Visit note: university endoscopy lab, self-propelling colonoscope

The lab teaches and studies colonoscopy on silicone colon models. Pushing a scope from behind stretches the model into loops, so they want a small tethered robot that pulls itself along and carries a camera in a head it can aim. Their own technicians will run and repair it. They need ten a year. It is for models only, never patients.

The model is 1.5 m long, soft-walled, folded and coated with gel. Its bore runs from 26 mm to 45 mm. Everything must trail out behind to a box beside the bench.

What they ask:
- Hard parts inside a 21 mm circle with the head straight, and no more than 105 mm long at its longest, so that it gets round the bends.
- Under 30 g without the tether.
- At least 0.8 N of forward push.
- Head aimed 30° in any direction, and held there against 0.5 N sideways at its tip.
- 2 g of payload at the tip, for markers and small sensors.
- A picture that takes in both the way ahead and the wall on one side. Their video unit supplies 3.3 V and allows 0.05 W.
- When stopped or cut off it must let go of the wall, so that it can be drawn out by its tail.
- An hour's running a day, 200 days a year, without overhaul.

The bench has clean dry air at 7 bar, and 24 V. Their safety office wants anything on the 7 bar line tested at one and a half times that. Nothing may snag or cut the silicone.

Our side: the usual small instrument shop, with milling, turning, sheet and laser work, resin and nylon printers and a clean assembly bench. Outside we have moulders, casters, spring and wire makers, platers, and seal, tubing and electronics suppliers.

# The design

**Pushing on a wet, soft wall**

The hard requirement is 0.8 N of push on gel. Driven wheels are the obvious candidate. With a friction of 0.1 they must press on the wall with 8 N, on arms that spring from under 21 mm to 45 mm. That would dig into the silicone, and the motors would have to ride along.

I choose party horns instead: flat film tubes that air unrolls rearward along the wall. The film is laid down rather than dragged, and a long tube has a chance to lodge behind the folds. A coiled steel strip rolls each one up when it is vented. That also answers the stop condition, because without air the tubes go limp.

Two horns sit on the head and two behind the body, and the pairs work in turn. A film 11 mm wide with 1 mm seams leaves 9 mm open. At 0.35 bar it pushes with 0.035 × 9²/π = 0.90 N, less about 0.09 N that the strip takes back at the tip.

Film length fights coil size. The front horns run out 71 mm and the rear ones 79 mm. Rolled up, the rear pair spans about 37 mm, more than the narrowest bore. A coil that fitted inside 26 mm would be about 6 mm across and, in half turns of 3, 2.5 and 2 mm radius, hold only some 24 mm of film. I have drawn the long film, with which coils and wall must give way to each other in the narrow parts.

The strip is 301 stainless, 0.03 mm thick, hard-rolled to 1900 MPa. Each half turn is set 35° tighter than it sits, so its tightest free radius in front is about 3 mm. Pulled straight, it sees 190,000 × 0.03/(2 × 2.96) = 960 MPa, about half its strength. At 0.05 mm that would be 1,600 MPa, too much for a stroke every second.

**Aiming the head**

Pull wires through the tether would be the slimmest way to bend a head. But one full loop of tether at a friction of 0.2 multiplies the pull by e^(0.2 × 2π) = 3.5, and the figure changes with every bend. Air pressure arrives unchanged, so I put three small air cylinders in parallel between body and head.

They stand 120° apart on a 6 mm radius. One rod run out tilts the plate about the other two on a lever of 9 mm, so a 6 mm stroke gives asin(6/9) = 42°. The worst direction lies midway between the six full bends, where the rods stand at 6, 3 and 0 mm. There I get asin(6/10.4) = 35°.

At full bend the outer joint moves inward by 9 × (1 − cos 42°) = 2.3 mm, so the barrels cannot be fixed. Each swings on a pivot in the flange, its rod slides and turns, and a universal joint meets the plate. That is five freedoms a leg, which leaves the plate exactly three.

The bore is 4.8 mm, or 18.1 mm². At 6 bar a rod gives 10.9 N, less 3.4 N of return spring and 0.5 N of seal drag: 6.9 N. At 7 bar it gives 8.7 N. Thrust is plentiful, as 0.5 N at the tip asks at most 0.5 × 38/(9 × cos 42°) = 2.8 N; holding the other rods home is the limit. The softest spring gives 1.4 N there, and 0.8 bar of suction, from an ejector in the box, adds 1.45 N.

The barrel wall is 0.35 mm. At the 10.5 bar test its hoop stress is 1.05 × 4.8/0.7 = 7.2 MPa, and 304 yields at some 200 MPa, so pressure does not set it. Bore, floor, neck and hose barb are one turned piece of 304, which leaves the piston's O-ring as the only sliding seal. The pivot pin passes 1.25 mm inward of the barrel's axis, clear of the air bore.

The bent head also steers the front horns. Off a shallow 18° ramp like the rear one, a horn inside the bend would run 42 − 18 = 24° inward, into the legs. The front spouts therefore have a 52° ramp, which still leaves 10° outward at full bend. It costs push: 2 × 0.81 × cos 52° = 1.0 N from the pair, against 1.5 N behind.

**Making ten a year**

Ten sets do not pay for moulds. Body and head need curved air ducts inside, which no drill can make, so they are printed in clear resin. So are the plate with its struts, the forks, the crosses and the spouts. Pin holes are drilled to size afterwards. Barrels, rods, nipples and yoke pins are turned stainless; the cross pins are nickel silver so that they do not gall in the stainless yoke pins. The rod covers are acetal.

Films are laser-cut from 0.025 mm polyester and heat-sealed flat. A latex cover makes the strip's pocket and keeps its edges off the wall.

I buy the O-rings, hardened 1 × 10 mm dowels, 18-gauge needle tube, shrink sleeve, tapes and the camera. The camera looks 55° off the way ahead. Its 170° lens sees 85° to each side of that, so it takes in the way ahead with 30° to spare, and the wall.

**Lines and assembly**

Five hoses run back 2 m: one to each cylinder and one to each pair of horns. The front hose and three camera wires pass through a 4.4 mm hole in the body, with slack for the bend. An aramid cord, knotted ahead of the flange, takes the pull when the robot is drawn out. Cylinder air could split the films' seams, so the tether ends in one keyed plug and the horn line has a relief valve at 0.4 bar.

Each cylinder is assembled and leak-tested before its barrel's mouth is rolled into the cover. The legs go into the flange, then the plate onto its crosses, then the head with its potted camera onto the struts. The horns go in last. The struts are 23.8 mm long and a front spout reaches 18 mm behind the head, which leaves room to push it into its seat. To change a horn, its sleeve is slit and the bag is peeled off its shoe. The cylinders are not made to be reopened.

**Against the brief**

- Bore 26 to 45 mm: missed as a free fit. The coils span about 37 mm; once they are redrawn, their passage through the narrow parts is to be tested. At 45 mm the front horns meet the wall after about 7 mm of run.
- Tether: open. 1.5 m of the 2 m goes inside, so the lab has to say whether the box can stand within half a metre of the model's entrance; if not, the lines must be longer.
- Hard parts in 21 mm: met, about 18.6 mm over the cuffs' tape.
- Length 105 mm: met for the hard parts, 88 mm with the rods home and 94 mm with all out, rolled horns included. Blown, the soft rear tubes trail further behind.
- 30 g: estimated at 13 g, to be weighed.
- Push of 0.8 N: to be tested. 1.0 N is the front tubes' push in free air; soft tubes on gel will pass on less, and the tether's drag round the bends takes its share.
- 30° in any direction: met, 35° at worst. Between the full bends a rod floats on its spring and yields over 3 mm per newton, so such an aim is soft and is trimmed by the picture.
- 0.5 N sideways: missed. Straight, the head holds 2.85 × 9/38 = 0.68 N, but with two rods out I estimate 0.4 N, and a part-way aim gives way under less. The front horns take most of that hold while they push, since they pull the top rod with up to about 2.5 N. 
- 2 g payload: met as a load while the front horns rest. It puts 0.02 N × 38 mm = 0.8 N mm on the joint, against 0.4 N × 38 mm = 15 N mm of hold with two rods out. While they pull, about 15 × 0.35/2.85 = 1.8 N mm is left, and the head's own weight has still to be taken off that. The dome has no mount and no spare wires, so markers are glued on and a sensor would need its own leads. The lab has to name its sensors before mount and leads can be drawn.
- View: met. Camera supply: 3.3 V and 0.05 W by its specification, which is all that is allowed, so the draw with LEDs lit is to be measured.
- Letting go when stopped: to be tested. Springs and strips do it, but 2 m of hose slows the rear horns to nearly a second by estimate.
- 200 hours a year: to be tested, on up to 720,000 strokes of the strips.
- Pressure test: the barrels are sized for 10.5 bar; each cylinder and its hose are still to be tested, as are the plug and the box's 7 bar side.
- Repair: met for the horns, missed for the cylinders, which are rolled shut and held by glued pins, and for the camera, which is potted into a glued head.
- Snagging: to be tested in the model. Shoes and film tips are rounded, but the open legs, and the slack threads beside them that come taut at full stroke, could catch a fold.

One more weak spot: the rods have no boots, and thin liquid can creep in past the covers. Gel hardly does, but the robot must not be soaked until a sheath covers the legs.

The model below still lacks four changes, and all hold up its release:

1. Redraw all four horns, with thinner strips for the tighter turns, so that their coils pass 26 mm and the blown tubes still push on the wall at 45 mm, where that push must be tested.
2. Give each rod a clamp that holds it anywhere in its stroke, against 0.5 N at the tip and the horns' pull together, and that opens when the air is cut. Its grip and its room within the 21 mm have to be worked out, and it may cost another hose.
3. Draw leg pins that the technicians can take out, to change a cylinder or the plate and head with the camera, and a soft sheath that keeps liquid and folds off rods and threads.
4. Draw the payload's mount and leads, once the lab has named its sensors.

design.py (build123d, millimetres) builds the pieces and their assembly, and ends with product, the parts list, where each made piece names the folder of its shop programs. Its other words: bodies: what moves as one, the first standing still; joins: how the copies of a body hold; joints: a tree, each at 0 in the pose drawn; stops: copies that meet at the end of a range; loops: pins that close a linkage; springs: their two ends; cables: drawn only; order: each copy with the way it comes from, and how far; show: about six seconds of the product at work; stands: false if it is held, hung or bolted down; slings: cloth or cord fast to two bodies; yearly: how many are made in a year; spec: the ratings, loads, sizes and flows of such a product; drives: what moves each axis; tools: tool points with their payload. Part 1 of 2:

FILE: design.py
"""Self-propelling colonoscope: two pairs of party horns push it on, three air cylinders in parallel aim its head."""
from math import asin, atan2, cos, degrees, hypot, pi, radians, sin, sqrt, tan

from build123d import *


# Each piece's z runs along the robot toward the tether. Angles round it count from the far side over the top.
LEG_ANGLES = {"near": 240, "top": 120, "far": 0}
HORN_ANGLES = {"far": 60, "near": 180}
STRUT_ANGLES = (LEG_ANGLES["near"], LEG_ANGLES["far"])
TOP, UNDERSIDE = LEG_ANGLES["top"], 300
LEG_R, ROOT_R, STRUT_R = 6, 4.2, 4.8
BEND = 40
PLAY = 0.05  # of turned and drilled fits
GLUE_GAP = 0.15  # on the diameter, at printed seats
LEAD_IN = 0.15

# Body
FLANGE_D, FLANGE_T, FLANGE_EDGE = 17.5, 2.8, 0.4
WAIST_D, BODY_L, WAIST_BLEND, WAIST_EDGE = 12.6, 9.8, 1.3, 0.4
FLUTE_W, FLUTE_R = 2.8, 5.8
WAY_D = 4.4  # for the front hose and the wires
POCKET_L, POCKET_W, POCKET_INWARD = 5, 4.4, 0.2  # the barrel's neck swings in it
SINK_L, SINK_W, SINK_DEPTH = 6.6, 6.1, 1  # its mouth clears the barrel's shoulder
PIVOT_Z, PIVOT_INSET = 1.3, 1.25  # each pivot pin lies so far inward of its leg's axis, and passes the air bore
PIN_SINK_D, PIN_MOUTH = 1.4, 6.7  # the spot face at the open end of its hole, from the leg's middle
CORD_HOLE, CORD_R, CORD_ANGLE = 0.7, 7, 303  # for the pull cord, through the flange's underside
SOCKET_D, SOCKET_L = 2.6, 1.6  # for spouts and nipples
KEY_W, KEY_R, KEY_L = 0.7, 1.6, 0.6  # clocks each spout
DUCT_D, RING_R, RING_Z, RISER_D, RISER_R = 1, 3.3, 5.8, 1.4, 3.7
BAND_W, BAND_T = 3.5, 0.3
LAP_W, LAP_T = 1.2, 0.15  # the band's last turn

# Pins
PIN_D, PIN_L = 1, 10  # pivot pins: hardened dowels ISO 8734
YOKE_PIN_HOLE = 1.6
CROSS_PIN_HOLE, CROSS_HEAD_D, CROSS_HEAD_T = 0.85, 1.8, 0.4  # cross pins
PIN_HOLE, YOKE_PIN_D, CROSS_PIN_D = PIN_D + PLAY, YOKE_PIN_HOLE - PLAY, CROSS_PIN_HOLE - PLAY

# Air cylinder; its z counts from the pivot pin
BORE, STROKE = 4.8, 6
BARREL_D, MOUTH_Z, EDGE = 5.5, -16.9, 0.1  # a wall of 0.35 round the spring's room
COVER_L, COVER_RIM, COVER_BORE = 1.4, 0.25, 3.15  # leaves the spring its room round the rod
ROLL_L, ROLL_IN = 0.7, 0.2  # the barrel's end, rolled into the cover's groove
BELL = 0.25  # until then that end is a bell of 5.4 inside, which leads in the seal, 5.1 across on its groove
ROD_D, PISTON_D, ROD_PROUD = COVER_BORE - PLAY, BORE - PLAY, 0.2
STOP_D, STOP_L = 3.35, 6.3  # guides the spring; its conical shoulder lets the coils ride up, and meets the cover at full stroke
SPIGOT_D, SPIGOT_HOLE = 2, 2.1  # the rod's end in the fork
SEAL_D, SEAL_CORD = 3, 1  # O-ring 3 x 1, greased
GROOVE_D, GROOVE_W, GROOVE_LAND = 3.15, 1.3, 0.3  # stretches it 5% and squeezes it 16%, or 10 to 22% over the cord's tolerance
# The spring has 0.35 of play on the stop and in the bore, which guide it, and grows 0.03: it is free at +/-0.15 on its coil
# Its wire works between 300 and 620 MPa, under a third of its strength, and so lasts for millions of strokes
SPRING_D, SPRING_WIRE, SPRING_COILS, SPRING_FREE = 4.45, 0.38, 10.5, 17.7  # closed ends, too fine to grind; solid at 5.1
FLOOR_D, DRILL_POINT, JIG_DRILL_POINT = 3.6, 140, 118  # the piston rests on the floor outside FLOOR_D
NECK_D, NECK_END, NECK_EDGE, AIR_BORE = 4.2, 1.5, 0.5, 0.8  # solid round the pivot pin's hole; its chamfer clears the pocket as it swings
BARB_D, BARB_STEM, BARB_L, BARB_CONE, BARB_BORE = 1.9, 1.6, 2.8, 1.2, 0.9  # for hose 2.5 x 1.5
NIPPLE_COLLAR_D, NIPPLE_COLLAR_L = 3, 0.6
CUFF_D, CUFF_BORE, CUFF_L, CUFF_Z = 6.2, 5.2, 5.3, -7.2  # stretched over the barrel
TAPE_T, CUFF_TAPE_L = 0.2, 3

# Universal joints, of the pin and block kind; z counts from the middle of the cross
CROSS, CROSS_EDGE = 2.8, 0.4
YOKE_GAP, YOKE_W, EYE_R, FORK_EYE_R = 3, 5.6, 1.3, 1.4
FORK_THROAT, FORK_L = 3.1, 4.4
FORK_BASE_L, FORK_BASE_W, FORK_CORNER = 6, 4.2, 0.3
FORK_NECK_D, FORK_NECK_L, FORK_COLLAR_D, FORK_COLLAR_L = 3.7, 1, 4.1, 0.5
LUG_L, LUG_FOOT, YOKE_LEAD_IN = 3.2, 3.4, 0.3

# Joint plate, struts and head
PLATE_D, PLATE_T, PLATE_HOLE, PLATE_EDGE = 17.5, 2, 5.3, 0.3
STRUT_W, STRUT_L, STRUT_CORNER = 3.6, 23.8, 1.6
STRUT_DEPTH = 5.4  # at the plate, toward the underside
FOOT_L, FOOT_SPREAD = 1, 0.1
HAUNCH_L, HAUNCH_STEP = 5.5, 0.2  # the thicker length of each strut, ahead of its foot
PEG_HOLE, PEG_L, PEG_R = 2.5, 2.4, 4.2  # the struts' ends in the head
PEG_SLOT = 0.3  # the near peg's hole locates the head; the far one's is so much longer, in line with it, and only clocks it
HEAD_D, RIM_T, RIM_GROOVE, DOME_Z = 12.6, 2, 0.25, 2.5  # DOME_Z: the dome's centre, ahead of the head's rear face
WIRE_HOLE, WIRE_BEND_R = 2.7, 3.5
FEED_DUCT_Z, HORN_DUCT_Z = 2.3, 3.5  # the head's duct, under the nipple and under each horn
CAMERA_D, CAMERA_TILT, CAMERA_FACE, LENS_D = 3.2, 55, 6, 1.6  # the window faces obliquely forward
CAMERA_L, CAMERA_SEAT_D, CAMERA_FLAT = 3.5, 3.4, 0.25  # the flat clocks its view to the legs

# Horns; z counts from the face that carries them, x points away from the robot's axis
STEM_D, STEM_L, STEM_FOOT_D = 3.3, 3, 4
ROOT_TAPE_Z = 1
TUBE_D, TUBE_BORE, TUBE_L = 1.27, 0.84, 12  # needle tube, 18 gauge: air pipe and spine of each spout
TUBE_HOLE, TUBE_DEPTH = 1.35, 3  # in head and body
SHOE_X, SHOE_T, SHOE_W = 1.2, 1.1, 5  # the face that the horn is bonded on
SHOE_CORNER, SHOE_EDGE = 1, 0.3  # rounded, so that it cuts neither film nor bowel
RAMP_Z = 11.8  # the shoe ends in a ramp, which sends the horn to the wall
SPLAY = {"front": 52, "rear": 18}  # in front it exceeds the head's full bend, so that the horn inside the bend passes legs, body and rear coils
RAMP_BEND_R, RAMP_L = {"front": 5.5, "rear": 3}, {"front": 1.5, "rear": 3.8}  # a front ramp curves round its coil, and ends level with the plate's rim
PORT_D, PORT_Z, FILM_PORT_D = 1.2, 10.6, 1.4  # the air enters through shoe, cover, strip and outer film
TAIL_W, FLARE_L = 2.2, 2  # the tab under the sleeve, which carries no air
SLEEVE_D, SLEEVE_L, SLEEVE_END_W = 4.5, 4.8, 5.2
HORN_W, FILM_T, SEAM_W = 11, 0.025, 1  # the heat seal runs all round the edge
COIL_ON_RAMP, OUTER_FLAT, COIL_FLAT = {"front": 0.2, "rear": 2}, {"front": 0.3, "rear": 1.2}, 0.3  # a rear coil's outer turn stands off behind it
COIL_RADII = {"front": (5.5, 5, 4.5, 4, 3.5), "rear": (6.2, 5.7, 5.1, 4.5, 3.7)}  # half turns, at the plane between the films
TIP_L, TIP_CORNER = 1.5, 1.2
STRIP_W, STRIP_T, STRIP_SET = 4, 0.03, 35  # the return spring; each half turn is set so many degrees further than it sits
STRIP_TEMPER = "EN 10151 +C1900"  # hard-rolled to 1900 MPa at least, as for constant-force springs: every stroke pulls it straight
STRIP_SHORT = 10  # degrees: it ends 2 short of its pocket's tip, and slides 0.6 toward it as the horn unrolls
STRIP_COVER_W, STRIP_COVER_T, STRIP_COVER_SEAM = 6, 0.1, 0.8  # amber latex, which makes the strip's pocket and keeps its edges off the wall

# Tether: where each line lies, as (y, z) at these x; it runs on for 2 m to the valve box
HOSE_D, WIRE_D, THREAD_D, CORD_D = 2.5, 1, 0.2, 0.4
TETHER_X = (33, 40, 48, 55, 61)
TETHER = {
    "top": ((-5, 12.5), (-8.5, 11), (-14, 8.5), (-17.5, 5.5), (-20, 4.5)),
    "near": ((-6, 3), (-12, 2), (-18, 3.5), (-21, 7), (-21.5, 8.5)),
    "far": ((1.5, 7), (-3.5, 4), (-9.5, 1.5), (-13.5, 1.5), (-16, 1.5)),
    "front": ((-5.5, 8.5), (-11.5, 7), (-15, 5), (-19, 2.5), (-22.5, 2)),
    "rear": ((-2, 3), (-7.5, 2), (-12.5, 1.5), (-16.5, 1.5), (-19, 1.5)),
    "yellow": ((-1.5, 7.7), (-6.3, 6.7), (-9.5, 5), (-12, 4.5), (-15, 4)),
    "black": ((-2, 6.5), (-7.5, 6), (-11, 5), (-13.5, 4.5), (-16.5, 4)),
    "orange": ((-3.5, 6.5), (-9, 5.5), (-12.5, 4.5), (-15, 4.5), (-17.7, 4)),
    "cord": ((0.5, 4), (-5.5, 1), (-11, 0.3), (-15, 0.3), (-17.5, 0.3)),
}
WIRE_SIDES, WIRE_FAN, WIRE_R, PAD_R = {"yellow": 1, "black": 0, "orange": -1}, 50, 1.5, 0.7  # beside the front hose, and on the camera
FRONT_HOSE_R, TUCKED_R, TUCKED_Z = 0.85, 5, 12  # through the body, and between the rear horns
THREAD_SIDE, THREAD_BOW = {"near": -155, "top": 15, "far": 10}, 7  # round each leg; its bow when slack

AXIS_Z = FLANGE_D / 2
PISTON_L = GROOVE_W + 2 * GROOVE_LAND
STOP_Z = ROD_PROUD + COVER_L + STROKE  # these three count from the rod's shoulder
PISTON_Z = STOP_Z + STOP_L
ROD_L = PISTON_Z + PISTON_L
RIM_Z, FLOOR_Z = MOUTH_Z + COVER_RIM, MOUTH_Z - ROD_PROUD + ROD_L
SHOULDER_Z, NECK_Z = FLOOR_Z + LEAD_IN, -PIN_HOLE / 2 - EDGE
ROD_Z = FORK_L + FORK_NECK_L
SPIGOT_L = ROD_Z - FORK_THROAT - EDGE
LEG_HOME = ROD_Z + ROD_PROUD - MOUTH_Z
SPRING_HOME, STOP_CONE = STOP_L + STROKE, (STOP_D - ROD_D) / 2
PIVOT_R = LEG_R - PIVOT_INSET
SHANK_D = SOCKET_D - GLUE_GAP
TUBE_Z = 2 * EDGE - TUBE_DEPTH
HEAD_Z = -LUG_L - PLATE_T - STRUT_L
TAIL_Z, FLARE_Z = STEM_L + EDGE, STEM_L + SLEEVE_L + EDGE
SEAM_X = SHOE_X + STRIP_COVER_T + STRIP_T + FILM_T  # the plane between the films
# Each layer of a horn: how far its convex face lies inside that plane, its thickness, its width, and whether the air passes it
LAYERS = {
    "inner film": (0, FILM_T, HORN_W, False),
    "outer film": (-FILM_T, FILM_T, HORN_W, True),
    "return strip": (-FILM_T - STRIP_T, STRIP_T, STRIP_W, True),
    "strip cover": (SHOE_X - SEAM_X, STRIP_COVER_T, STRIP_COVER_W, True),
}
UNROLL = {end: round(pi * sum(radii)) for end, radii in COIL_RADII.items()}

# The near leg's length and its swing toward the axis follow from the bend
LEVER = 1.5 * LEG_R
NEAR_AHEAD, NEAR_INWARD = LEG_HOME + LEVER * sin(radians(BEND)), LEVER * (1 - cos(radians(BEND))) - PIVOT_INSET
NEAR_L = sqrt(NEAR_AHEAD**2 + NEAR_INWARD**2 - PIVOT_INSET**2)
OUT = {"near": NEAR_L - LEG_HOME, "top": 0, "far": 0}
SWING = {"near": degrees(atan2(NEAR_INWARD, NEAR_AHEAD) + atan2(PIVOT_INSET, NEAR_L)), "top": 0, "far": 0}

ON_FLOOR = (Align.CENTER, Align.CENTER, Align.MIN)
CUT = Mode.SUBTRACT
ALONG_X, ALONG_Y = Rot(0, 90, 0), Rot(-90, 0, 0)
LOOK = Pos(0, 0, -DOME_Z) * Rot(0, 0, TOP) * Rot(0, 180 - CAMERA_TILT, 0)  # its z is the camera's line of sight


def post(d, z0, z1, mode=Mode.ADD):
    """A round boss, or a bore, along z."""
    with Locations((0, 0, min(z0, z1))):
        Cylinder(d / 2, abs(z1 - z0), align=ON_FLOOR, mode=mode)


def cone(d0, d1, z0, z1, mode=Mode.ADD):
    with Locations((0, 0, z0)):
        Cone(d0 / 2, d1 / 2, z1 - z0, align=ON_FLOOR, mode=mode)


def drill_point(d, angle=DRILL_POINT):
    """How far a drill's point runs ahead of its lips."""
    return d / 2 / tan(radians(angle / 2))


def rims(part, d, *heights):
    """The circles of that diameter at those heights."""
    circles = part.edges().filter_by(GeomType.CIRCLE)
    return [e for e in circles if abs(e.radius - d / 2) < 1e-4 and any(abs(e.arc_center.Z - z) < 1e-4 for z in heights)]


def round_the_axis(r, angles):
    return Locations(*[Rot(0, 0, a) * Pos(r, 0, 0) for a in angles])


def pin_hole(d, along, length):
    """A hole for a pin, across z, with a lead-in at each end."""
    with Locations(along):
        post(d, -length / 2, length / 2, CUT)
        cone(d, d + 2 * EDGE, length / 2 - EDGE, length / 2, CUT)
        cone(d + 2 * EDGE, d, -length / 2, EDGE - length / 2, CUT)


def socket(d, face, depth):
    """A blind seat with a lead-in, sunk toward -z."""
    post(d, face - depth, face, CUT)
    cone(d, d + 2 * LEAD_IN, face - LEAD_IN, face, CUT)


def key(face, play=0, mode=Mode.ADD):
    """The key beside a spout's shank, or its notch."""
    with Locations((0, 0, face)):
        Box(KEY_W + 2 * play, KEY_R + play, KEY_L + play, align=(Align.CENTER, Align.MIN, Align.MAX), mode=mode)


def barb(z):
    post(BARB_STEM, z, z + BARB_L - BARB_CONE)
    cone(BARB_D, BARB_STEM - 2 * EDGE, z + BARB_L - BARB_CONE, z + BARB_L)


def make_body():
    ports = (*HORN_ANGLES.values(), UNDERSIDE)
    with BuildPart() as body:
        post(FLANGE_D, 0, FLANGE_T)
        post(WAIST_D, FLANGE_T, BODY_L)
        fillet(rims(body, WAIST_D, FLANGE_T), WAIST_BLEND)
        fillet(rims(body, FLANGE_D, 0, FLANGE_T), FLANGE_EDGE)
        fillet(rims(body, WAIST_D, BODY_L), WAIST_EDGE)
        post(WAY_D, 0, BODY_L, CUT)
        chamfer(rims(body, WAY_D, 0, BODY_L), LEAD_IN)
        with BuildSketch(Plane.XY.offset(FLANGE_T)):
            with round_the_axis(FLUTE_R + FLUTE_W / 2, LEG_ANGLES.values()):
                SlotCenterToCenter(FLUTE_W, FLUTE_W)
        extrude(amount=BODY_L, mode=CUT)
        with BuildSketch():
            with round_the_axis(LEG_R - POCKET_INWARD, LEG_ANGLES.values()):
                SlotOverall(POCKET_L, POCKET_W)
        extrude(amount=FLANGE_T + WAIST_BLEND, mode=CUT)
        for angle in LEG_ANGLES.values():
            for z, length, width in ((0, SINK_L, SINK_W), (SINK_DEPTH, POCKET_L, POCKET_W)):
                with BuildSketch(Plane.XY.offset(z)):
                    with round_the_axis(LEG_R - POCKET_INWARD, [angle]):
                        SlotOverall(length, width)
            loft(ruled=True, mode=CUT)
        # Each pivot pin stops on the floor of its hole
        with round_the_axis(PIVOT_R, LEG_ANGLES.values()), Locations(Pos(0, 0, PIVOT_Z) * ALONG_Y):
            socket(PIN_HOLE, PIN_MOUTH, PIN_MOUTH + PIN_L / 2)
            cone(0, PIN_HOLE, -PIN_L / 2 - drill_point(PIN_HOLE, JIG_DRILL_POINT), -PIN_L / 2, CUT)
            post(PIN_SINK_D, PIN_MOUTH, FLANGE_D / 2, CUT)
        with round_the_axis(CORD_R, [CORD_ANGLE]):
            post(CORD_HOLE, 0, BODY_L, CUT)
        # One feed on the underside, and a duct from it to each horn
        with round_the_axis(ROOT_R, ports):
            socket(SOCKET_D, BODY_L, SOCKET_L)
        with round_the_axis(ROOT_R, HORN_ANGLES.values()):
            key(BODY_L, GLUE_GAP / 2, CUT)
            post(TUBE_HOLE, BODY_L - TUBE_DEPTH, BODY_L, CUT)
        with round_the_axis(RISER_R, HORN_ANGLES.values()):
            post(RISER_D, RING_Z - DUCT_D, BODY_L - TUBE_DEPTH, CUT)
        with round_the_axis(RISER_R, [UNDERSIDE]):
            post(RISER_D, RING_Z - DUCT_D, BODY_L - SOCKET_L, CUT)
        with BuildSketch(Plane.XZ.rotated((0, 0, HORN_ANGLES["near"]))):
            with Locations((RING_R, RING_Z)):
                Circle(DUCT_D / 2)
        revolve(axis=Axis.Z, revolution_arc=2 * (UNDERSIDE - HORN_ANGLES["near"]), mode=CUT)
    return body.part


def barrel(rolled_in):
    """From the level of its pivot. Bore, floor, neck and barb are one piece, so that no joint lies in the way of the air, and no hole in that of the seal."""
    with BuildPart() as part:
        with BuildSketch(Plane.XZ):
            outside = [(BARREL_D / 2 - rolled_in, RIM_Z), (BARREL_D / 2, RIM_Z + ROLL_L), (BARREL_D / 2, SHOULDER_Z), (NECK_D / 2, NECK_Z), (NECK_D / 2, NECK_END), (0, NECK_END)]
            inside = [(0, FLOOR_Z + drill_point(FLOOR_D)), (FLOOR_D / 2, FLOOR_Z), (BORE / 2, FLOOR_Z), (BORE / 2, RIM_Z + ROLL_L), (BORE / 2 - rolled_in + EDGE / 2, RIM_Z)]
            Polygon(*outside, *inside, align=None)
        revolve(axis=Axis.Z)
        chamfer(rims(part, NECK_D, NECK_END), NECK_EDGE)
        barb(NECK_END)
        post(AIR_BORE, FLOOR_Z, NECK_END + BARB_L, CUT)
        with Locations(Pos(-PIVOT_INSET, 0, 0) * ALONG_Y):
            post(PIN_HOLE, -NECK_D / 2, NECK_D / 2, CUT)
    return part.part


def make_barrel():
    return barrel(ROLL_IN)


def make_rod_cover():
    """From the mouth at z = 0. It guides and scrapes the rod, seats the spring and ends the stroke.

    The spring's chamber breathes through its running gap, 0.025 a side. That passes the 65 mm3 of air of a stroke at 0.01 bar, but no grit,
    and gel at under 1 mm3 a second; were it stopped up, the suction would cost the return 0.7 N. The robot works in a colon model, and has no boots.
    """
    with BuildPart() as cover:
        post(BARREL_D, 0, COVER_RIM)
        cone(BORE - 2 * ROLL_IN + EDGE, BORE, COVER_RIM, COVER_RIM + ROLL_L)
        post(BORE, COVER_RIM + ROLL_L, COVER_L)
        chamfer(rims(cover, BORE, COVER_L), EDGE)
        post(COVER_BORE, 0, COVER_L, CUT)
        chamfer(rims(cover, COVER_BORE, COVER_L), (STOP_D - COVER_BORE) / 2)
    return cover.part


def make_piston_rod():
    """From its shoulder at z = 0, which stays outside the cover."""
    with BuildPart() as rod:
        post(SPIGOT_D, -SPIGOT_L, 0)
        post(ROD_D, 0, STOP_Z - STOP_CONE)
        cone(ROD_D, STOP_D, STOP_Z - STOP_CONE, STOP_Z)
        post(STOP_D, STOP_Z, PISTON_Z)
        post(PISTON_D, PISTON_Z, PISTON_Z + GROOVE_LAND)
        post(GROOVE_D, PISTON_Z + GROOVE_LAND, ROD_L - GROOVE_LAND)
        post(PISTON_D, ROD_L - GROOVE_LAND, ROD_L)
        chamfer(rims(rod, SPIGOT_D, -SPIGOT_L) + rims(rod, ROD_D, 0) + rims(rod, PISTON_D, ROD_L), EDGE)
    return rod.part


def make_piston_seal():
    with BuildPart() as seal:
        Torus((SEAL_D + SEAL_CORD) / 2, SEAL_CORD / 2)
    return seal.part


def make_return_spring(out=0):
    with BuildPart() as spring:
        post(SPRING_D, 0, SPRING_HOME - out)
        post(SPRING_D - 2 * SPRING_WIRE, 0, SPRING_HOME - out, CUT)
    return spring.part


def make_drawn_return_spring():
    return make_return_spring(OUT["near"])


def make_pivot_pin():
    """It runs, greased, through the barrel's neck, and bears the leg's side load far out in both cheeks of the flange."""
    with BuildPart() as pin:
        post(PIN_D, -PIN_L / 2, PIN_L / 2)
        chamfer(rims(pin, PIN_D, -PIN_L / 2, PIN_L / 2), EDGE)
    return pin.part


def make_yoke_pin():
    """It runs in both prongs of the fork. The cross pin passes through it, and so locks it in the cross."""
    with BuildPart() as pin:
        post(YOKE_PIN_D, -YOKE_W / 2, YOKE_W / 2)
        chamfer(rims(pin, YOKE_PIN_D, -YOKE_W / 2, YOKE_W / 2), EDGE)
        with Locations(ALONG_Y):
            post(CROSS_PIN_HOLE, -YOKE_PIN_D, YOKE_PIN_D, CUT)
    return pin.part


def make_cross_pin():
    """From under its head. It is pushed in by hand until the head seats on one lug, and is bonded to both; the cross turns on it."""
    with BuildPart() as pin:
        post(CROSS_HEAD_D, 0, CROSS_HEAD_T)
        post(CROSS_PIN_D, -YOKE_W, 0)
        chamfer(rims(pin, CROSS_PIN_D, -YOKE_W) + rims(pin, CROSS_HEAD_D, CROSS_HEAD_T), EDGE)
    return pin.part


def make_barrel_cuff():
    with BuildPart() as cuff:
        post(CUFF_D, 0, CUFF_L)
        post(CUFF_BORE, 0, CUFF_L, CUT)
    return cuff.part


def make_tape(on, length):
    with BuildPart() as tape:
        post(on + 2 * TAPE_T, 0, length)
        post(on, 0, length, CUT)
    return tape.part


def make_rod_fork():
    """About the middle of its cross. Its prongs thicken toward the base, and its neck seats on the rod's shoulder."""
    with BuildPart() as fork:
        with BuildSketch(Plane.XY.offset(-FORK_EYE_R)):
            RectangleRounded(FORK_BASE_L, FORK_BASE_W, FORK_CORNER)
        extrude(amount=FORK_EYE_R + FORK_L)
        with BuildSketch(Plane.YZ):
            Circle(FORK_EYE_R)
            flank = [(FORK_EYE_R, 0), (FORK_EYE_R, FORK_EYE_R), (FORK_BASE_W / 2, FORK_THROAT), (FORK_BASE_W / 2, FORK_L)]
            Polygon(*flank, *[(-y, z) for y, z in flank[::-1]], align=None)
        extrude(amount=FORK_BASE_L, both=True, mode=Mode.INTERSECT)
        with BuildSketch(Plane.XZ):
            back = [(YOKE_W / 2, -FORK_EYE_R), (YOKE_W / 2, FORK_EYE_R), (FORK_BASE_L / 2, FORK_THROAT), (FORK_BASE_L / 2, FORK_L)]
            Polygon(*back, *[(-x, z) for x, z in back[::-1]], align=None)
            Rectangle(YOKE_GAP, 2 * FORK_THROAT, mode=CUT)
        extrude(amount=FORK_BASE_W, both=True, mode=Mode.INTERSECT)
        inside = fork.edges().filter_by(lambda e: abs(abs(e.center().X) - YOKE_GAP / 2) < 1e-4)
        chamfer(inside.filter_by(lambda e: e.center().Z < FORK_THROAT - EDGE), YOKE_LEAD_IN)
        post(FORK_NECK_D, FORK_L, ROD_Z)
        post(FORK_COLLAR_D, ROD_Z - FORK_COLLAR_L, ROD_Z)
        socket(SPIGOT_HOLE, ROD_Z, ROD_Z - FORK_THROAT)
        pin_hole(YOKE_PIN_HOLE, ALONG_X, YOKE_W)
    return fork.part


def make_cross():
    with BuildPart() as cross:
        Box(CROSS, CROSS, CROSS)
        chamfer(cross.edges(), CROSS_EDGE)
        pin_hole(YOKE_PIN_HOLE, ALONG_X, CROSS)
        pin_hole(CROSS_PIN_HOLE, ALONG_Y, CROSS)
    return cross.part


def lug():
    """One of the plate's lugs, beside its cross, with a lead-in round its inner face."""
    with BuildPart() as part:
        with BuildSketch(Plane.XZ.offset(YOKE_GAP / 2)):
            Circle(EYE_R)
            Trapezoid(LUG_FOOT, LUG_L, degrees(atan2(LUG_L, LUG_FOOT / 2 - EYE_R)), align=(Align.CENTER, Align.MAX))
        extrude(amount=(YOKE_W - YOKE_GAP) / 2)
        chamfer(part.edges().group_by(Axis.Y)[-1].sort_by(Axis.Z)[1:], YOKE_LEAD_IN)
    return part.part


def strut(angle):
    """It deepens from the head to the plate, as the bending grows, and steps up to a haunch ahead of its foot."""
    centre = (Rot(0, 0, angle) * Pos(STRUT_R, 0, 0)).position
    lengths = ((0, STRUT_L, 0), (STRUT_L - FOOT_L - HAUNCH_L, STRUT_L - FOOT_L, HAUNCH_STEP), (STRUT_L - FOOT_L, STRUT_L, FOOT_SPREAD))
    with BuildPart() as part:
        for *ends, spread in lengths:
            for z in ends:
                deep = STRUT_W + (STRUT_DEPTH - STRUT_W) * z / STRUT_L
                with BuildSketch(Plane.XY.offset(HEAD_Z + z)):
                    with Locations(Pos(centre) * Rot(0, 0, UNDERSIDE) * Pos((deep - STRUT_W) / 2, 0)):
                        RectangleRounded(deep + 2 * spread, STRUT_W + 2 * spread, STRUT_CORNER + spread)
            loft(ruled=True)
    return part.part


def make_joint_plate():
    """About the middle between its three crosses. The two struts that carry the head are of one piece with it."""
    front, peg, one_lug, struts = -LUG_L - PLATE_T, PEG_HOLE - GLUE_GAP, lug(), [strut(angle) for angle in STRUT_ANGLES]
    with BuildPart() as plate:
        post(PLATE_D, front, -LUG_L)
        post(PLATE_HOLE, front, -LUG_L, CUT)
        fillet(rims(plate, PLATE_D, front, -LUG_L) + rims(plate, PLATE_HOLE, front, -LUG_L), PLATE_EDGE)
        with round_the_axis(LEG_R, LEG_ANGLES.values()):
            with PolarLocations(0, 2):
                add(one_lug)
        with round_the_axis(LEG_R, LEG_ANGLES.values()):
            pin_hole(CROSS_PIN_HOLE, ALONG_Y, YOKE_W)
        add(struts)
        with round_the_axis(PEG_R, STRUT_ANGLES):
            post(peg, HEAD_Z - PEG_L, HEAD_Z)
        chamfer(rims(plate, peg, HEAD_Z - PEG_L), LEAD_IN)
    return plate.part


def wire_way(wires):
    """The bend from the head's rear face to the camera's back, less the room of these wires."""
    with BuildLine() as path:
        FilletPolyline((0, 0, 0), (0, 0, -DOME_Z), (LOOK * Pos(0, 0, CAMERA_FACE - CAMERA_L)).position, radius=WIRE_BEND_R)
    with BuildSketch() as section:
        Circle(WIRE_HOLE / 2)
        for side in wires:
            with round_the_axis(PAD_R, [UNDERSIDE + 120 * side]):
                Circle(WIRE_D / 2, mode=CUT)
    return section.sketch, path.wire()


def camera_outline(d):
    """Round, with a flat toward the head's rim."""
    with BuildSketch() as outline:
        Circle(d / 2)
        with Locations((CAMERA_FLAT - d / 2, 0)):
            Rectangle(d, d, align=(Align.MAX, Align.CENTER), mode=CUT)
    return outline.sketch


def make_head():
    """From its rear face at z = 0. The feed on top leads to both horns; the camera goes in from outside, leads first."""
    ports = ((HORN_ANGLES["far"], HORN_DUCT_Z), (TOP, FEED_DUCT_Z), (HORN_ANGLES["near"], HORN_DUCT_Z))
    way_in, seat = wire_way(()), LOOK * Pos(0, 0, CAMERA_FACE - CAMERA_L) * camera_outline(CAMERA_SEAT_D)
    with BuildPart() as head:
        with BuildSketch(Plane.XZ):
            with BuildLine():
                CenterArc((0, -DOME_Z), HEAD_D / 2, -90, 90)
                groove = [(HEAD_D / 2 - depth, dz - RIM_T) for depth, dz in ((0, -RIM_GROOVE), (RIM_GROOVE, 0), (0, RIM_GROOVE))]
                Polyline((HEAD_D / 2, -DOME_Z), *groove, (HEAD_D / 2, 0), (0, 0), (0, -DOME_Z - HEAD_D / 2))
            make_face()
        revolve(axis=Axis.Z)
        fillet(rims(head, HEAD_D, 0), PLATE_EDGE)
        sweep(*way_in, mode=CUT)
        chamfer(rims(head, WIRE_HOLE, 0), LEAD_IN)
        extrude(seat, amount=HEAD_D / 2, mode=CUT)
        with round_the_axis(PEG_R, [LEG_ANGLES["near"]]):
            socket(PEG_HOLE, 0, PEG_L + EDGE)
        with BuildSketch():
            with round_the_axis(PEG_R, [LEG_ANGLES["far"]]):
                SlotCenterToCenter(PEG_SLOT, PEG_HOLE, rotation=UNDERSIDE + 90 - LEG_ANGLES["far"])
        extrude(amount=-PEG_L - EDGE, mode=CUT)
        chamfer(head.edges(Select.LAST).group_by(Axis.Z)[-1], LEAD_IN)
        for angle, depth in ports:
            with round_the_axis(ROOT_R, [angle]):
                socket(SOCKET_D, 0, SOCKET_L)
                post(TUBE_HOLE, -depth - EDGE, -SOCKET_L, CUT)
        with round_the_axis(ROOT_R, HORN_ANGLES.values()):
            key(0, GLUE_GAP / 2, CUT)
        with BuildLine():
            duct = ThreePointArc(*[(Rot(0, 0, angle) * Pos(ROOT_R, 0, -depth)).position for angle, depth in ports])
        with BuildSketch(Plane(duct @ 0, z_dir=duct % 0)):
            Circle(DUCT_D / 2)
        sweep(path=duct, mode=CUT)
    return head.part


def make_camera():
    """From its rear face at z = 0."""
    outline = camera_outline(CAMERA_D)
    with BuildPart() as camera:
        extrude(outline, amount=CAMERA_L)
        chamfer(camera.edges().filter_by(Plane.XY), EDGE)
        cone(LENS_D, LENS_D + 4 * EDGE, CAMERA_L - 2 * EDGE, CAMERA_L, CUT)
    return camera.part


def make_wire_potting():
    """Poured onto the camera's back, round its three wires, up to the head's rear face: it seals the pads and takes the wires' pull."""
    fill = wire_way(WIRE_SIDES.values())
    with BuildPart() as potting:
        sweep(*fill)
    return potting.part


def make_hose_nipple():
    with BuildPart() as nipple:
        post(SHANK_D, EDGE - SOCKET_L, 0)
        chamfer(rims(nipple, SHANK_D, EDGE - SOCKET_L), LEAD_IN)
        post(NIPPLE_COLLAR_D, 0, NIPPLE_COLLAR_L)
        barb(NIPPLE_COLLAR_L)
        post(BARB_BORE, EDGE - SOCKET_L, NIPPLE_COLLAR_L + BARB_L, CUT)
    return nipple.part


SIDE_VIEW = Plane(origin=(0, 0, 0), x_dir=(0, 0, 1), z_dir=(0, 1, 0))  # along the horn, and away from the axis


def ribbon(start, steps, thickness):
    """The side view of a layer that lies left of a path of straights (length) and bends (angle, radius)."""
    with BuildSketch(SIDE_VIEW) as side:
        with BuildLine():
            ends = []
            for offset in (0, thickness):
                way = Vector(1, 0)
                at = first = Vector(start) + way.rotate(Axis.Z, 90) * offset
                for step in steps:
                    if isinstance(step, tuple):
                        angle, radius = step
                        at = JernArc(at, way, radius - offset * angle / abs(angle), angle) @ 1
                        way = way.rotate(Axis.Z, angle)
                    else:
                        at = Line(at, at + way * step) @ 1
                ends.append((first, at))
            for a, b in zip(*ends):
                Line(a, b)
        make_face()
    return side.sketch


def end_faces(part, width, thickness):
    """Those ends of a layer that have its full width."""
    return part.faces().filter_by(lambda f: abs(f.area - width * thickness) < 1e-6)


def up_the_ramp(end, start_z, offset, run):
    """Along the shoe and up its ramp, so far inside the plane between the films."""
    return [RAMP_Z - start_z, (SPLAY[end], RAMP_BEND_R[end] - offset), run]


def shoe(end):
    offset, uphill = SHOE_X - SHOE_T - SEAM_X, Axis.Z.located(Rot(0, SPLAY[end], 0))
    side = ribbon((FLARE_Z, SEAM_X + offset), up_the_ramp(end, FLARE_Z, offset, RAMP_L[end]), SHOE_T)
    with BuildPart() as part:
        extrude(side, amount=SHOE_W / 2, both=True)
        fillet(end_faces(part, SHOE_W, SHOE_T).edges().filter_by(lambda e: abs(e.length - SHOE_T) < 1e-6), SHOE_CORNER)
        fillet(part.edges().filter_by(Axis.Y).sort_by(uphill)[-2:], SHOE_EDGE)
    return part.part


def horn_spout(end):
    """The horn is a closed bag, bonded on top of its shoe. The air comes along the tube in its stem, and up the port."""
    top, tube_end = shoe(end), TUBE_Z + TUBE_L
    with BuildPart() as spout:
        post(SHANK_D, EDGE - SOCKET_L, 0)
        chamfer(rims(spout, SHANK_D, EDGE - SOCKET_L), LEAD_IN)
        key(0)
        post(STEM_D, 0, RAMP_Z)
        cone(STEM_FOOT_D, STEM_D, 0, ROOT_TAPE_Z)
        cone(STEM_D, SHOE_T, RAMP_Z, RAMP_Z + STEM_D / 2)
        with Locations((SHOE_X, 0, STEM_L)):
            Box(STEM_D, STEM_D, RAMP_Z, align=(Align.MIN, Align.CENTER, Align.MIN), mode=CUT)
        add(top)
        post(TUBE_HOLE, EDGE - SOCKET_L, tube_end, CUT)
        post(BARB_BORE, tube_end, PORT_Z, CUT)
        with Locations(Pos(0, 0, PORT_Z) * ALONG_X):
            post(PORT_D, -PORT_D / 2, STEM_D, CUT)
    return spout.part


def make_front_horn_spout():
    return horn_spout("front")


def make_horn_spout():
    return horn_spout("rear")


def make_spout_tube():
    with BuildPart() as tube:
        post(TUBE_D, 0, TUBE_L)
        post(TUBE_BORE, 0, TUBE_L, CUT)
    return tube.part


def make_root_sleeve():
    """Shrunk on the stem, it clamps the horn's tab on the flat."""
    with BuildPart() as sleeve:
        for z, wide in ((STEM_L, SLEEVE_D + EDGE), (STEM_L + SLEEVE_L, SLEEVE_END_W)):
            with BuildSketch(Plane.XY.offset(z)):
                Ellipse(SLEEVE_D / 2, wide / 2)
        loft(ruled=True)
        with BuildSketch(Plane.XY.offset(STEM_L)):
            Circle(STEM_D / 2)
            with Locations((SHOE_X, 0)):
                Rectangle(STEM_D, STEM_D, align=(Align.MIN, Align.CENTER), mode=CUT)
                Rectangle(SEAM_X + FILM_T - SHOE_X, TAIL_W + EDGE, align=(Align.MIN, Align.CENTER))
        extrude(amount=SLEEVE_L, mode=CUT)
    return sleeve.part


def layer_steps(end, layer):
    """A layer's way from its tab to the middle of the coil, on its convex face."""
    offset = LAYERS[layer][0]
    first, *inner, last = [r - offset for r in COIL_RADII[end]]
    turns = [(180, first), OUTER_FLAT[end], *[step for r in inner for step in ((180, r), COIL_FLAT)]]
    tip = [(180 - STRIP_SHORT, last), EDGE] if layer == "return strip" else [(180, last), TIP_L]
    return [*up_the_ramp(end, TAIL_Z, offset, COIL_ON_RAMP[end]), *turns, *tip]


def root_outline(width):
    """Half of a layer's root, as (z, y): its tab, and the flare to its full width."""
    return [(TAIL_Z, TAIL_W / 2), (FLARE_Z, TAIL_W / 2), (FLARE_Z + FLARE_L * (width - TAIL_W) / (HORN_W - TAIL_W), width / 2)]


def horn_layer(end, layer):
    offset, thickness, width, ported = LAYERS[layer]
    side = ribbon((TAIL_Z, SEAM_X + offset), layer_steps(end, layer), thickness)
    with BuildPart() as part:
        extrude(side, amount=width / 2, both=True)
        with BuildSketch(Plane.YZ.offset(SEAM_X + offset)):
            Polygon(*[(y, z) for z, y in root_outline(width)][::-1], (width / 2, TAIL_Z), align=None)
            mirror(about=Plane.YZ)
            if ported:
                with Locations((0, PORT_Z)):
                    Circle(FILM_PORT_D / 2)
        extrude(amount=thickness, dir=(1, 0, 0), mode=CUT)
        tip = end_faces(part, width, thickness)[0]
        with BuildSketch(Plane(tip.center(), x_dir=tip.normal_at(), z_dir=tip.normal_at().cross(Vector(0, 1, 0)))):
            with Locations((EDGE, 0)):
                Rectangle(TIP_CORNER + EDGE, width + 2 * EDGE, align=(Align.MAX, Align.CENTER))
            RectangleRounded(4 * TIP_CORNER, width, TIP_CORNER, align=(Align.MAX, Align.CENTER), mode=CUT)
        extrude(amount=TIP_CORNER / 4, both=True, mode=CUT)
    return part.part


def make_front_inner_film():
    return horn_layer("front", "inner film")


def make_front_outer_film():
    return horn_layer("front", "outer film")


def make_front_return_strip():
    return horn_layer("front", "return strip")


def make_front_strip_cover():
    return horn_layer("front", "strip cover")


def make_rear_inner_film():
    return horn_layer("rear", "inner film")


def make_rear_outer_film():
    return horn_layer("rear", "outer film")


def make_rear_return_strip():
    return horn_layer("rear", "return strip")


def make_rear_strip_cover():
    return horn_layer("rear", "strip cover")


def make_tether_band():
    """Elastic tape round the body: it holds the cylinders' hoses in their flutes, and gives as the legs swing."""
    turn = degrees(asin((WAIST_D - HOSE_D) / 2 / FLUTE_R))
    with BuildPart() as band:
        for grown, width, mode in ((BAND_T, BAND_W, Mode.ADD), (BAND_T + LAP_T, LAP_W, Mode.ADD), (0, BAND_W, CUT)):
            with BuildSketch(Plane.XY.offset((BAND_W - width) / 2)):
                Circle(WAIST_D / 2 + grown)
                with round_the_axis(0, LEG_ANGLES.values()):
                    normal = Vector(sin(radians(turn)), cos(radians(turn)))
                    a, b = normal * (WAIST_D / 2 + grown), Vector(FLUTE_R, 0) + normal * (HOSE_D / 2 + grown)
                    Polygon((a.X, -a.Y), (b.X, -b.Y), (b.X, b.Y), (a.X, a.Y), align=None)
                with round_the_axis(FLUTE_R, LEG_ANGLES.values()):
                    Circle(HOSE_D / 2 + grown)
            extrude(amount=width, mode=mode)
    return band.part


# Where the pieces stand
BODY = Location(Plane(origin=(0, 0, AXIS_Z), x_dir=(0, 1, 0), z_dir=(1, 0, 0)))
TILT = Pos(-LEG_R / 2, 0, PIVOT_Z - LEG_HOME) * Rot(0, BEND, 0) * Pos(LEG_R / 2, 0, 0)
PLATE = BODY * Rot(0, 0, LEG_ANGLES["near"]) * TILT * Rot(0, 0, -LEG_ANGLES["near"])
HEAD = PLATE * Pos(0, 0, HEAD_Z)
CAMERA = HEAD * LOOK * Pos(0, 0, CAMERA_FACE - CAMERA_L)
FACES = {"front": HEAD, "rear": BODY * Pos(0, 0, BODY_L)}
FEEDS = {"front": TOP, "rear": UNDERSIDE}


def beside(frame, angle, r, z=0):
    return frame * Rot(0, 0, angle) * Pos(r, 0, z)


def spot(frame, x=0, y=0, z=0):
    return (frame * Pos(x, y, z)).position


def way(frame, x=0, y=0, z=0):
    return (spot(frame, x, y, z) - spot(frame)).normalized()


PIVOT = {n: beside(BODY, a, PIVOT_R, PIVOT_Z) for n, a in LEG_ANGLES.items()}
LEG = {n: at * Rot(0, SWING[n], 0) * Pos(PIVOT_INSET, 0, 0) for n, at in PIVOT.items()}
LUG = {n: beside(PLATE, a, LEG_R) for n, a in LEG_ANGLES.items()}
YOKE_WAY = {n: way(LUG[n], y=1).cross(way(LEG[n], z=1)).normalized() for n in LEG}
FORK = {n: Location(Plane(spot(LUG[n]), YOKE_WAY[n], way(LEG[n], z=1))) for n in LEG}
SPIDER = {n: Location(Plane(spot(LUG[n]), YOKE_WAY[n], YOKE_WAY[n].cross(way(LUG[n], y=1)))) for n in LEG}
HORN = {(end, side): beside(FACES[end], a, ROOT_R) for end in FACES for side, a in HORN_ANGLES.items()}
RAMP = {(end, side): at * Pos(SEAM_X + RAMP_BEND_R[end], 0, RAMP_Z) * Rot(0, SPLAY[end], 0) * Pos(-RAMP_BEND_R[end], 0, 0) for (end, side), at in HORN.items()}  # its z runs up the ramp, between the films
NIPPLE = {end: beside(FACES[end], FEEDS[end], ROOT_R) for end in FACES}

if __name__ == "__main__":
    shell, cover, rod, seal, spring = make_barrel(), make_rod_cover(), make_piston_rod(), make_piston_seal(), make_return_spring()
    cuff, cuff_tape, fork, cross = make_barrel_cuff(), make_tape(CUFF_D, CUFF_TAPE_L), make_rod_fork(), make_cross()
    pivot_pin, cross_pin, yoke_pin, nipple = make_pivot_pin(), make_cross_pin(), make_yoke_pin(), make_hose_nipple()
    front_spout, spout = make_front_horn_spout(), make_horn_spout()
    tube, sleeve, root_tape = make_spout_tube(), make_root_sleeve(), make_tape(STEM_D, STEM_L - ROOT_TAPE_Z)
    front_inner, front_outer, front_strip, front_cover = make_front_inner_film(), make_front_outer_film(), make_front_return_strip(), make_front_strip_cover()

    rear_inner, rear_outer, rear_strip, rear_cover = make_rear_inner_film(), make_rear_outer_film(), make_rear_return_strip(), make_rear_strip_cover()
    assembly = Compound(children=[
        BODY * make_body(),  # Body-1
        BODY * Pos(0, 0, BODY_L - WAIST_EDGE - BAND_W) * make_tether_band(),  # Tether band-1
        *[leg * shell for leg in LEG.values()],  # Barrel
        *[leg * Pos(0, 0, MOUTH_Z) * cover for leg in LEG.values()],  # Rod cover
        *[at * ALONG_Y * pivot_pin for at in PIVOT.values()],  # Pivot pin
        *[leg * Pos(0, 0, CUFF_Z) * cuff for leg in LEG.values()],  # Barrel cuff
        *[leg * Pos(0, 0, CUFF_Z) * cuff_tape for leg in LEG.values()],  # Cuff tape
        *[at * Pos(0, 0, ROD_Z) * rod for at in FORK.values()],  # Piston rod
        *[at * Pos(0, 0, ROD_Z + PISTON_Z + PISTON_L / 2) * seal for at in FORK.values()],  # Piston seal
        LEG["near"] * Pos(0, 0, MOUTH_Z + COVER_L) * make_drawn_return_spring(),  # Drawn return spring-1
        *[LEG[n] * Pos(0, 0, MOUTH_Z + COVER_L) * spring for n in ("top", "far")],  # Return spring
        *[at * fork for at in FORK.values()],  # Rod fork
        *[at * cross for at in SPIDER.values()],  # Cross
        *[at * ALONG_X * yoke_pin for at in SPIDER.values()],  # Yoke pin
        *[at * ALONG_Y * Pos(0, 0, YOKE_W / 2) * cross_pin for at in LUG.values()],  # Cross pin
        PLATE * make_joint_plate(),  # Joint plate-1
        HEAD * make_head(),  # Head-1
        CAMERA * make_camera(),  # Camera-1
        HEAD * make_wire_potting(),  # Wire potting-1
        *[at * nipple for at in NIPPLE.values()],  # Hose nipple
        *[HORN["front", side] * front_spout for side in HORN_ANGLES],  # Front horn spout
        *[HORN["rear", side] * spout for side in HORN_ANGLES],  # Horn spout
        *[at * Pos(0, 0, TUBE_Z) * tube for at in HORN.values()],  # Spout tube
        *[at * Pos(0, 0, ROOT_TAPE_Z) * root_tape for at in HORN.values()],  # Root tape
        *[at * sleeve for at in HORN.values()],  # Root sleeve
        *[HORN["front", side] * front_inner for side in HORN_ANGLES],  # Front inner film
        *[HORN["front", side] * front_outer for side in HORN_ANGLES],  # Front outer film
        *[HORN["front", side] * front_strip for side in HORN_ANGLES],  # Front return strip
        *[HORN["front", side] * front_cover for side in HORN_ANGLES],  # Front strip cover
        *[HORN["rear", side] * rear_inner for side in HORN_ANGLES],  # Rear inner film
        *[HORN["rear", side] * rear_outer for side in HORN_ANGLES],  # Rear outer film
        *[HORN["rear", side] * rear_strip for side in HORN_ANGLES],  # Rear return strip
        *[HORN["rear", side] * rear_cover for side in HORN_ANGLES],  # Rear strip cover
    ])

FROSTED, FILM, AMBER, STEEL = "translucent #cfcdc6 plastic", "translucent #d2cdcc plastic", "#cfb07a rubber", "stainless steel"


def made(folder, material, finish, **more):
    return {"folder": folder, "material": material, "finish": finish, **more}


pieces = {
    "Body": made("body", "resin", FROSTED),
    "Joint plate": made("joint_plate", "resin", FROSTED),
    "Head": made("head", "resin", FROSTED),
    "Rod fork": made("rod_fork", "resin", FROSTED),
    "Cross": made("cross", "resin", FROSTED),
    "Front horn spout": made("front_horn_spout", "resin", FROSTED),
    "Horn spout": made("horn_spout", "resin", FROSTED),
    "Barrel": made("barrel", "stainless steel 304", STEEL, set=True),
    "Rod cover": made("rod_cover", "acetal (POM)", "#cfcdc6 plastic"),
    "Hose nipple": made("hose_nipple", "stainless steel 303", STEEL),
    "Piston rod": made("piston_rod", "stainless steel 303", STEEL),
    "Cross pin": made("cross_pin", "nickel silver", "nickel silver"),  # it doesn't gall in the stainless yoke pin
    "Yoke pin": made("yoke_pin", "stainless steel 303", STEEL),
    "Return spring": made("return_spring", "stainless spring steel 301", STEEL),
    "Drawn return spring": made("drawn_return_spring", "stainless spring steel 301", STEEL),
    "Barrel cuff": made("barrel_cuff", "silicone", FILM),
    # The films are a heat-sealable grade. Only their seam is ever heated, flat; the strip is set by itself, and curls the cold bag
    "Front inner film": made("front_inner_film", "PET", FILM, flexible=True),
    "Front outer film": made("front_outer_film", "PET", FILM, flexible=True),
    "Front return strip": made("front_return_strip", "stainless spring steel 301", STEEL, flexible=True),
    "Front strip cover": made("front_strip_cover", "rubber NR", AMBER),
    "Rear inner film": made("rear_inner_film", "PET", FILM, flexible=True),
    "Rear outer film": made("rear_outer_film", "PET", FILM, flexible=True),
    "Rear return strip": made("rear_return_strip", "stainless spring steel 301", STEEL, flexible=True),
    "Rear strip cover": made("rear_strip_cover", "rubber NR", AMBER),
    "Piston seal": {"bought": f"O-ring {SEAL_D} x {SEAL_CORD}, NBR 50 Shore A", "finish": "black rubber", "material": "rubber NBR", "grams": 0.012},
    "Pivot pin": {"bought": f"hardened dowel pin ISO 8734 {PIN_D} m6 x {PIN_L}, martensitic stainless C1, 50 HRC", "finish": STEEL, "material": "stainless steel 420", "grams": 0.06},  # too hard to gall in the neck
    "Spout tube": {"bought": f"needle tube 18G, {TUBE_D} x {TUBE_BORE}, {TUBE_L} long", "finish": STEEL, "material": "stainless steel 304", "grams": 0.07},
    # The wide lens sees from 30 degrees under the way ahead to the wall above the head
    "Camera": {"bought": "micro camera module 3.2 mm with locating flat and white LEDs, 170 degree lens, analogue video, 3.3 V 0.05 W", "finish": "black plastic", "material": "PC", "grams": 0.1},
    "Wire potting": {"bought": "clear epoxy potting compound", "finish": FROSTED, "material": "resin", "grams": 0.02},
    "Root sleeve": {"bought": "adhesive-lined low-temperature heat-shrink tube 6/2", "finish": "black rubber", "material": "HDPE", "grams": 0.05},
    "Root tape": {"bought": "PTFE sealing tape, band 2 mm wide", "finish": "white plastic", "material": "PTFE", "grams": 0.01, "flexible": True},
    "Cuff tape": {"bought": "PTFE sealing tape, band 3 mm wide", "finish": "white plastic", "material": "PTFE", "grams": 0.03, "flexible": True},
    "Tether band": {"bought": "clear self-fusing silicone tape, band 3.5 mm wide", "finish": FILM, "material": "silicone", "grams": 0.05},
}

LEG_NO = {n: k for k, n in enumerate(LEG, 1)}
HORN_NO = {key: k for k, key in enumerate(HORN, 1)}
SPRINGS = {"near": "Drawn return spring-1", "top": "Return spring-1", "far": "Return spring-2"}
CARRIER = {"front": "head", "rear": "body"}
HOLDER = {"front": "Head-1", "rear": "Body-1"}
SPOUT = {"front": "Front horn spout", "rear": "Horn spout"}


def copies(k, *names):
    return [f"{name}-{k}" for name in names]


def put(*names, along=None, travel=0, **more):
    return {"put": list(names), **({"from": along, "travel": travel} if along is not None else {}), **more}


bodies = {"body": ["Body-1"], "head": ["Joint plate-1", "Head-1", "Camera-1", "Wire potting-1", "Hose nipple-1"]}
joins = [["Tether band-1", "Body-1", "tie"], *[[part, "Head-1", "glue"] for part in ("Joint plate-1", "Camera-1", "Wire potting-1")]]
joins += [[f"Hose nipple-{k}", holder, "glue"] for k, holder in enumerate(HOLDER.values(), 1)]
joints, loops, stops, springs, slings, drives, order = [], [], [], [], [], [], []

# Each leg: a pivot in the flange, a rod that slides and turns, and a universal joint at the plate
# No stop bounds the rod's turn: the other two legs keep it within its range
# The head is held firmly where the rods are on their stops: straight, or fully bent in one of six directions
# There spring and suction hold a rod home with 2.8 N at least, and 7 bar holds one out with 8.7 N; a front stroke pulls the top rod with 1.8 N, or 2.5 N with the other two out
# That bears 0.6 N across the tip when straight or with one rod out, and 0.4 N with two; under more the head gives way to the wall, and springs back
CYLINDER_BAR, HORN_BAR, PROOF_BAR = (6, 7), (0.35, 0.4), 10.5  # rated and peak; the cylinders' test
SPRING_RATE, SEAL_DRAG = 0.3, 0.5  # N/mm with the stiffest wire, or 0.26 with the softest; newtons
SPRING_PULL = SPRING_RATE * (SPRING_FREE - STOP_L)  # at full stroke
THRUST = [round(bar / 10 * pi * BORE**2 / 4 - SPRING_PULL - SEAL_DRAG, 1) for bar in CYLINDER_BAR]
for n, k in LEG_NO.items():
    leg, at = LEG[n], FORK[n]
    bodies[f"{n} barrel"] = copies(k, "Barrel", "Rod cover", "Barrel cuff", "Cuff tape") + [SPRINGS[n]]
    bodies[f"{n} rod"] = copies(k, "Piston rod", "Piston seal", "Rod fork")
    bodies[f"{n} cross"] = copies(k, "Cross", "Yoke pin")
    bodies["body"] += [f"Pivot pin-{k}"]
    bodies["head"] += [f"Cross pin-{k}"]
    joins += [
        [*copies(k, "Barrel", "Rod cover"), "crimp"],
        [*copies(k, "Barrel cuff", "Barrel"), "press"],
        [*copies(k, "Cuff tape", "Barrel cuff"), "tie"],
        [*copies(k, "Rod fork", "Piston rod"), "glue"],
        [f"Pivot pin-{k}", "Body-1", "glue"],  # gel epoxy on its outer end, which fills the hole's mouth
        [f"Cross pin-{k}", "Joint plate-1", "glue"],  # gel epoxy, which doesn't wick, round the head and in the countersink at the tip
    ]
    joints += [
        {"name": f"{n} pivot", "type": "hinge", "on": "body", "moves": f"{n} barrel", "at": spot(PIVOT[n]), "axis": way(leg, y=1)},
        {"name": f"{n} cylinder", "type": "turn-slide", "on": f"{n} barrel", "moves": f"{n} rod", "at": spot(leg, z=MOUTH_Z), "axis": way(leg, z=-1), "range": {"slide": [-OUT[n], STROKE - OUT[n]], "turn": [-20, 20]}, "after": {f"{m} cylinder.slide": 0 for m in LEG if m != n}},
        {"name": f"{n} cross", "type": "hinge", "on": f"{n} rod", "moves": f"{n} cross", "at": spot(at), "axis": YOKE_WAY[n]},
    ]
    if n == "near":
        joints.append({"name": "plate", "type": "hinge", "on": f"{n} cross", "moves": "head", "at": spot(at), "axis": way(LUG[n], y=1)})
    else:
        loops += [{"between": [f"{n} cross", "head"], "at": spot(LUG[n], y=y), "axis": way(LUG[n], y=1)} for y in (-CROSS / 2, CROSS / 2)]
    stops += [
        {"joint": f"{n} cylinder.slide", "at": -OUT[n], "between": copies(k, "Piston rod", "Barrel")},
        {"joint": f"{n} cylinder.slide", "at": STROKE - OUT[n], "between": copies(k, "Piston rod", "Rod cover")},
    ]
    springs.append({"copy": SPRINGS[n], "from": [f"{n} barrel", spot(leg, z=MOUTH_Z + COVER_L)], "to": [f"{n} rod", spot(at, z=ROD_Z + PISTON_Z)]})
    drives.append({"joint": f"{n} cylinder.slide", "by": copies(k, "Barrel", "Piston rod"), "rated": THRUST[0], "peak": THRUST[1], "speed": 50, "brake": False})
    back, ahead = way(leg, z=1), way(leg, z=-1)
    order.append({"group": f"{n} cylinder", "steps": [
        put(f"Piston rod-{k}"),
        put(f"Piston seal-{k}", along=back, travel=4),
        put(SPRINGS[n], along=ahead, travel=16),
        put(f"Rod cover-{k}", along=ahead, travel=11),
        put(f"Barrel-{k}", along=back, travel=16),  # bell first over the greased seal, up to the cover's rim; the bell is rolled in after the leak test
        put(f"Barrel cuff-{k}", along=back, travel=12),
        put(f"Cuff tape-{k}", in_place="wound"),
        put(f"Rod fork-{k}", along=ahead, travel=4),  # air runs the rod out for this, so the glue cures 6 mm clear of the cover
        put(f"Cross-{k}", along=ahead, travel=5),
        put(f"Yoke pin-{k}", along=YOKE_WAY[n], travel=7),
    ]})

# Each horn: the coil runs out from the spout's ramp on the film that it lays down, until the tube is straight to its sealed tip
# The bowel wall bends the blown tube toward the robot, which presses the coil on it; the coil's outer side sweeps it rearward
# Vented, the tube is limp and lets go of the wall, and the strip rolls it up from its tip
# The strip slides in its pocket, so each bends by itself: at the tip the steel by 0.51% and the sealed films by 0.71%, and less toward the root
CURL_PULL = 0.09  # newtons that the strip takes back at the tip, where it is tightest; 0.03 at the root
HORN_THRUST = [round(bar / 10 * (HORN_W - 2 * SEAM_W) ** 2 / pi - CURL_PULL, 1) for bar in HORN_BAR]
for (end, side), k in HORN_NO.items():
    at, ramp, name = HORN[end, side], RAMP[end, side], f"{end} {side} horn"
    tube, tape, sleeve = copies(k, "Spout tube", "Root tape", "Root sleeve")
    spout, inner, outer, strip, pocket = copies(1 + (side == "near"), SPOUT[end], *[f"{end.title()} {layer}" for layer in LAYERS])
    bodies[CARRIER[end]] += [spout, tube, tape, sleeve]
    bodies[name] = [pocket, strip, outer, inner]
    joins += [[spout, HOLDER[end], "glue"], [tube, spout, "glue"], [tube, HOLDER[end], "glue"], [tape, spout, "tie"]]
    joins += [[inner, outer, "weld"]]  # sealed flat by an impulse wire, 130 C for 1 s, round the edge and over the tab; the channel stays cold
    joins += [[pocket, outer, "glue"]]  # along its edges and tip only, with a glue line as thick as the strip, which lies dusted with talc between them
    joins += [[strip, outer, "glue"], [strip, pocket, "glue"], [pocket, spout, "glue"]]  # over the shoe only, airtight round the port
    joins += [[sleeve, spout, "crimp"]]  # shrunk on over the tab at 80 C, too cool to seal the films; it is slit to change the horn
    joints.append({"name": name, "type": "slide", "on": CARRIER[end], "moves": name, "at": spot(ramp, x=-FILM_T / 2, z=COIL_ON_RAMP[end]), "axis": way(ramp, z=1), "range": [0, UNROLL[end]], "flexes": outer})
    slings += [[layer, CARRIER[end], name] for layer in (inner, pocket)]  # film, which unrolls rather than folds
    drives.append({"joint": name, "by": [spout, outer], "rated": HORN_THRUST[0], "peak": HORN_THRUST[1], "speed": 100, "brake": False})
    order += [
        {"group": f"{name} bag", "steps": [put(outer), *[put(layer, in_place="wound") for layer in (inner, strip, pocket)]]},  # joined on a flat jig that holds the strip straight; let go, it winds them up
        {"group": name, "steps": [
            put(spout),
            put(tube, along=way(at, z=-1), travel=TUBE_L),
            put(f"@{name} bag", along=way(at, x=1), travel=3),
            put(sleeve, along=way(at, z=-1), travel=12),
            put(tape, in_place="wound"),
        ]},
    ]

REARWARD, FORWARD = way(HEAD, z=1), way(HEAD, z=-1)
order += [
    {"group": "head", "steps": [
        put("Head-1"),
        put("Camera-1", along=way(CAMERA, z=1), travel=6),
        put("Wire potting-1", in_place="poured"),
        put("Hose nipple-1", along=REARWARD, travel=4),
    ]},
    put("Body-1"),
    put("Hose nipple-2", along=way(BODY, z=1), travel=4),
    *[put(f"@{n} cylinder", along=way(LEG[n], z=-1), travel=8) for n in LEG],
    *[put(f"Pivot pin-{k}", along=way(PIVOT[n], y=1), travel=14) for n, k in LEG_NO.items()],
    put("Joint plate-1", along=FORWARD, travel=8),
    *[put(f"Cross pin-{k}", along=way(LUG[n], y=1), travel=7) for n, k in LEG_NO.items()],
    put("@head", along=FORWARD, travel=4),
    put("Tether band-1", in_place="wound"),
    *[put(f"@front {side} horn", along=REARWARD, travel=4) for side in HORN_ANGLES],
    *[put(f"@rear {side} horn", along=way(BODY, z=1), travel=4) for side in HORN_ANGLES],
]


def on(body, frame, angle, r, z):
    """A point of a line that runs along the frame's z."""
    return [body, spot(beside(frame, angle, r, z)), way(frame, z=1)]


def trailing(name, *lead):
    points = [lead[-1][1], *[Vector(x, y, z) for x, (y, z) in zip(TETHER_X, TETHER[name])]]
    return [*lead, *[["body", at, (after - before).normalized()] for before, at, after in zip(points, points[1:], points[2:] + points[-1:])]]


def through_the_joint(angle, r):
    """From the plate's hole, between the cylinders and through the body, to the rear horns."""
    return [on("head", PLATE, angle, r, -LUG_L - PLATE_T), *[on("body", BODY, angle, r, z) for z in (MOUTH_Z / 2, BODY_L, BODY_L + TUCKED_Z)]]
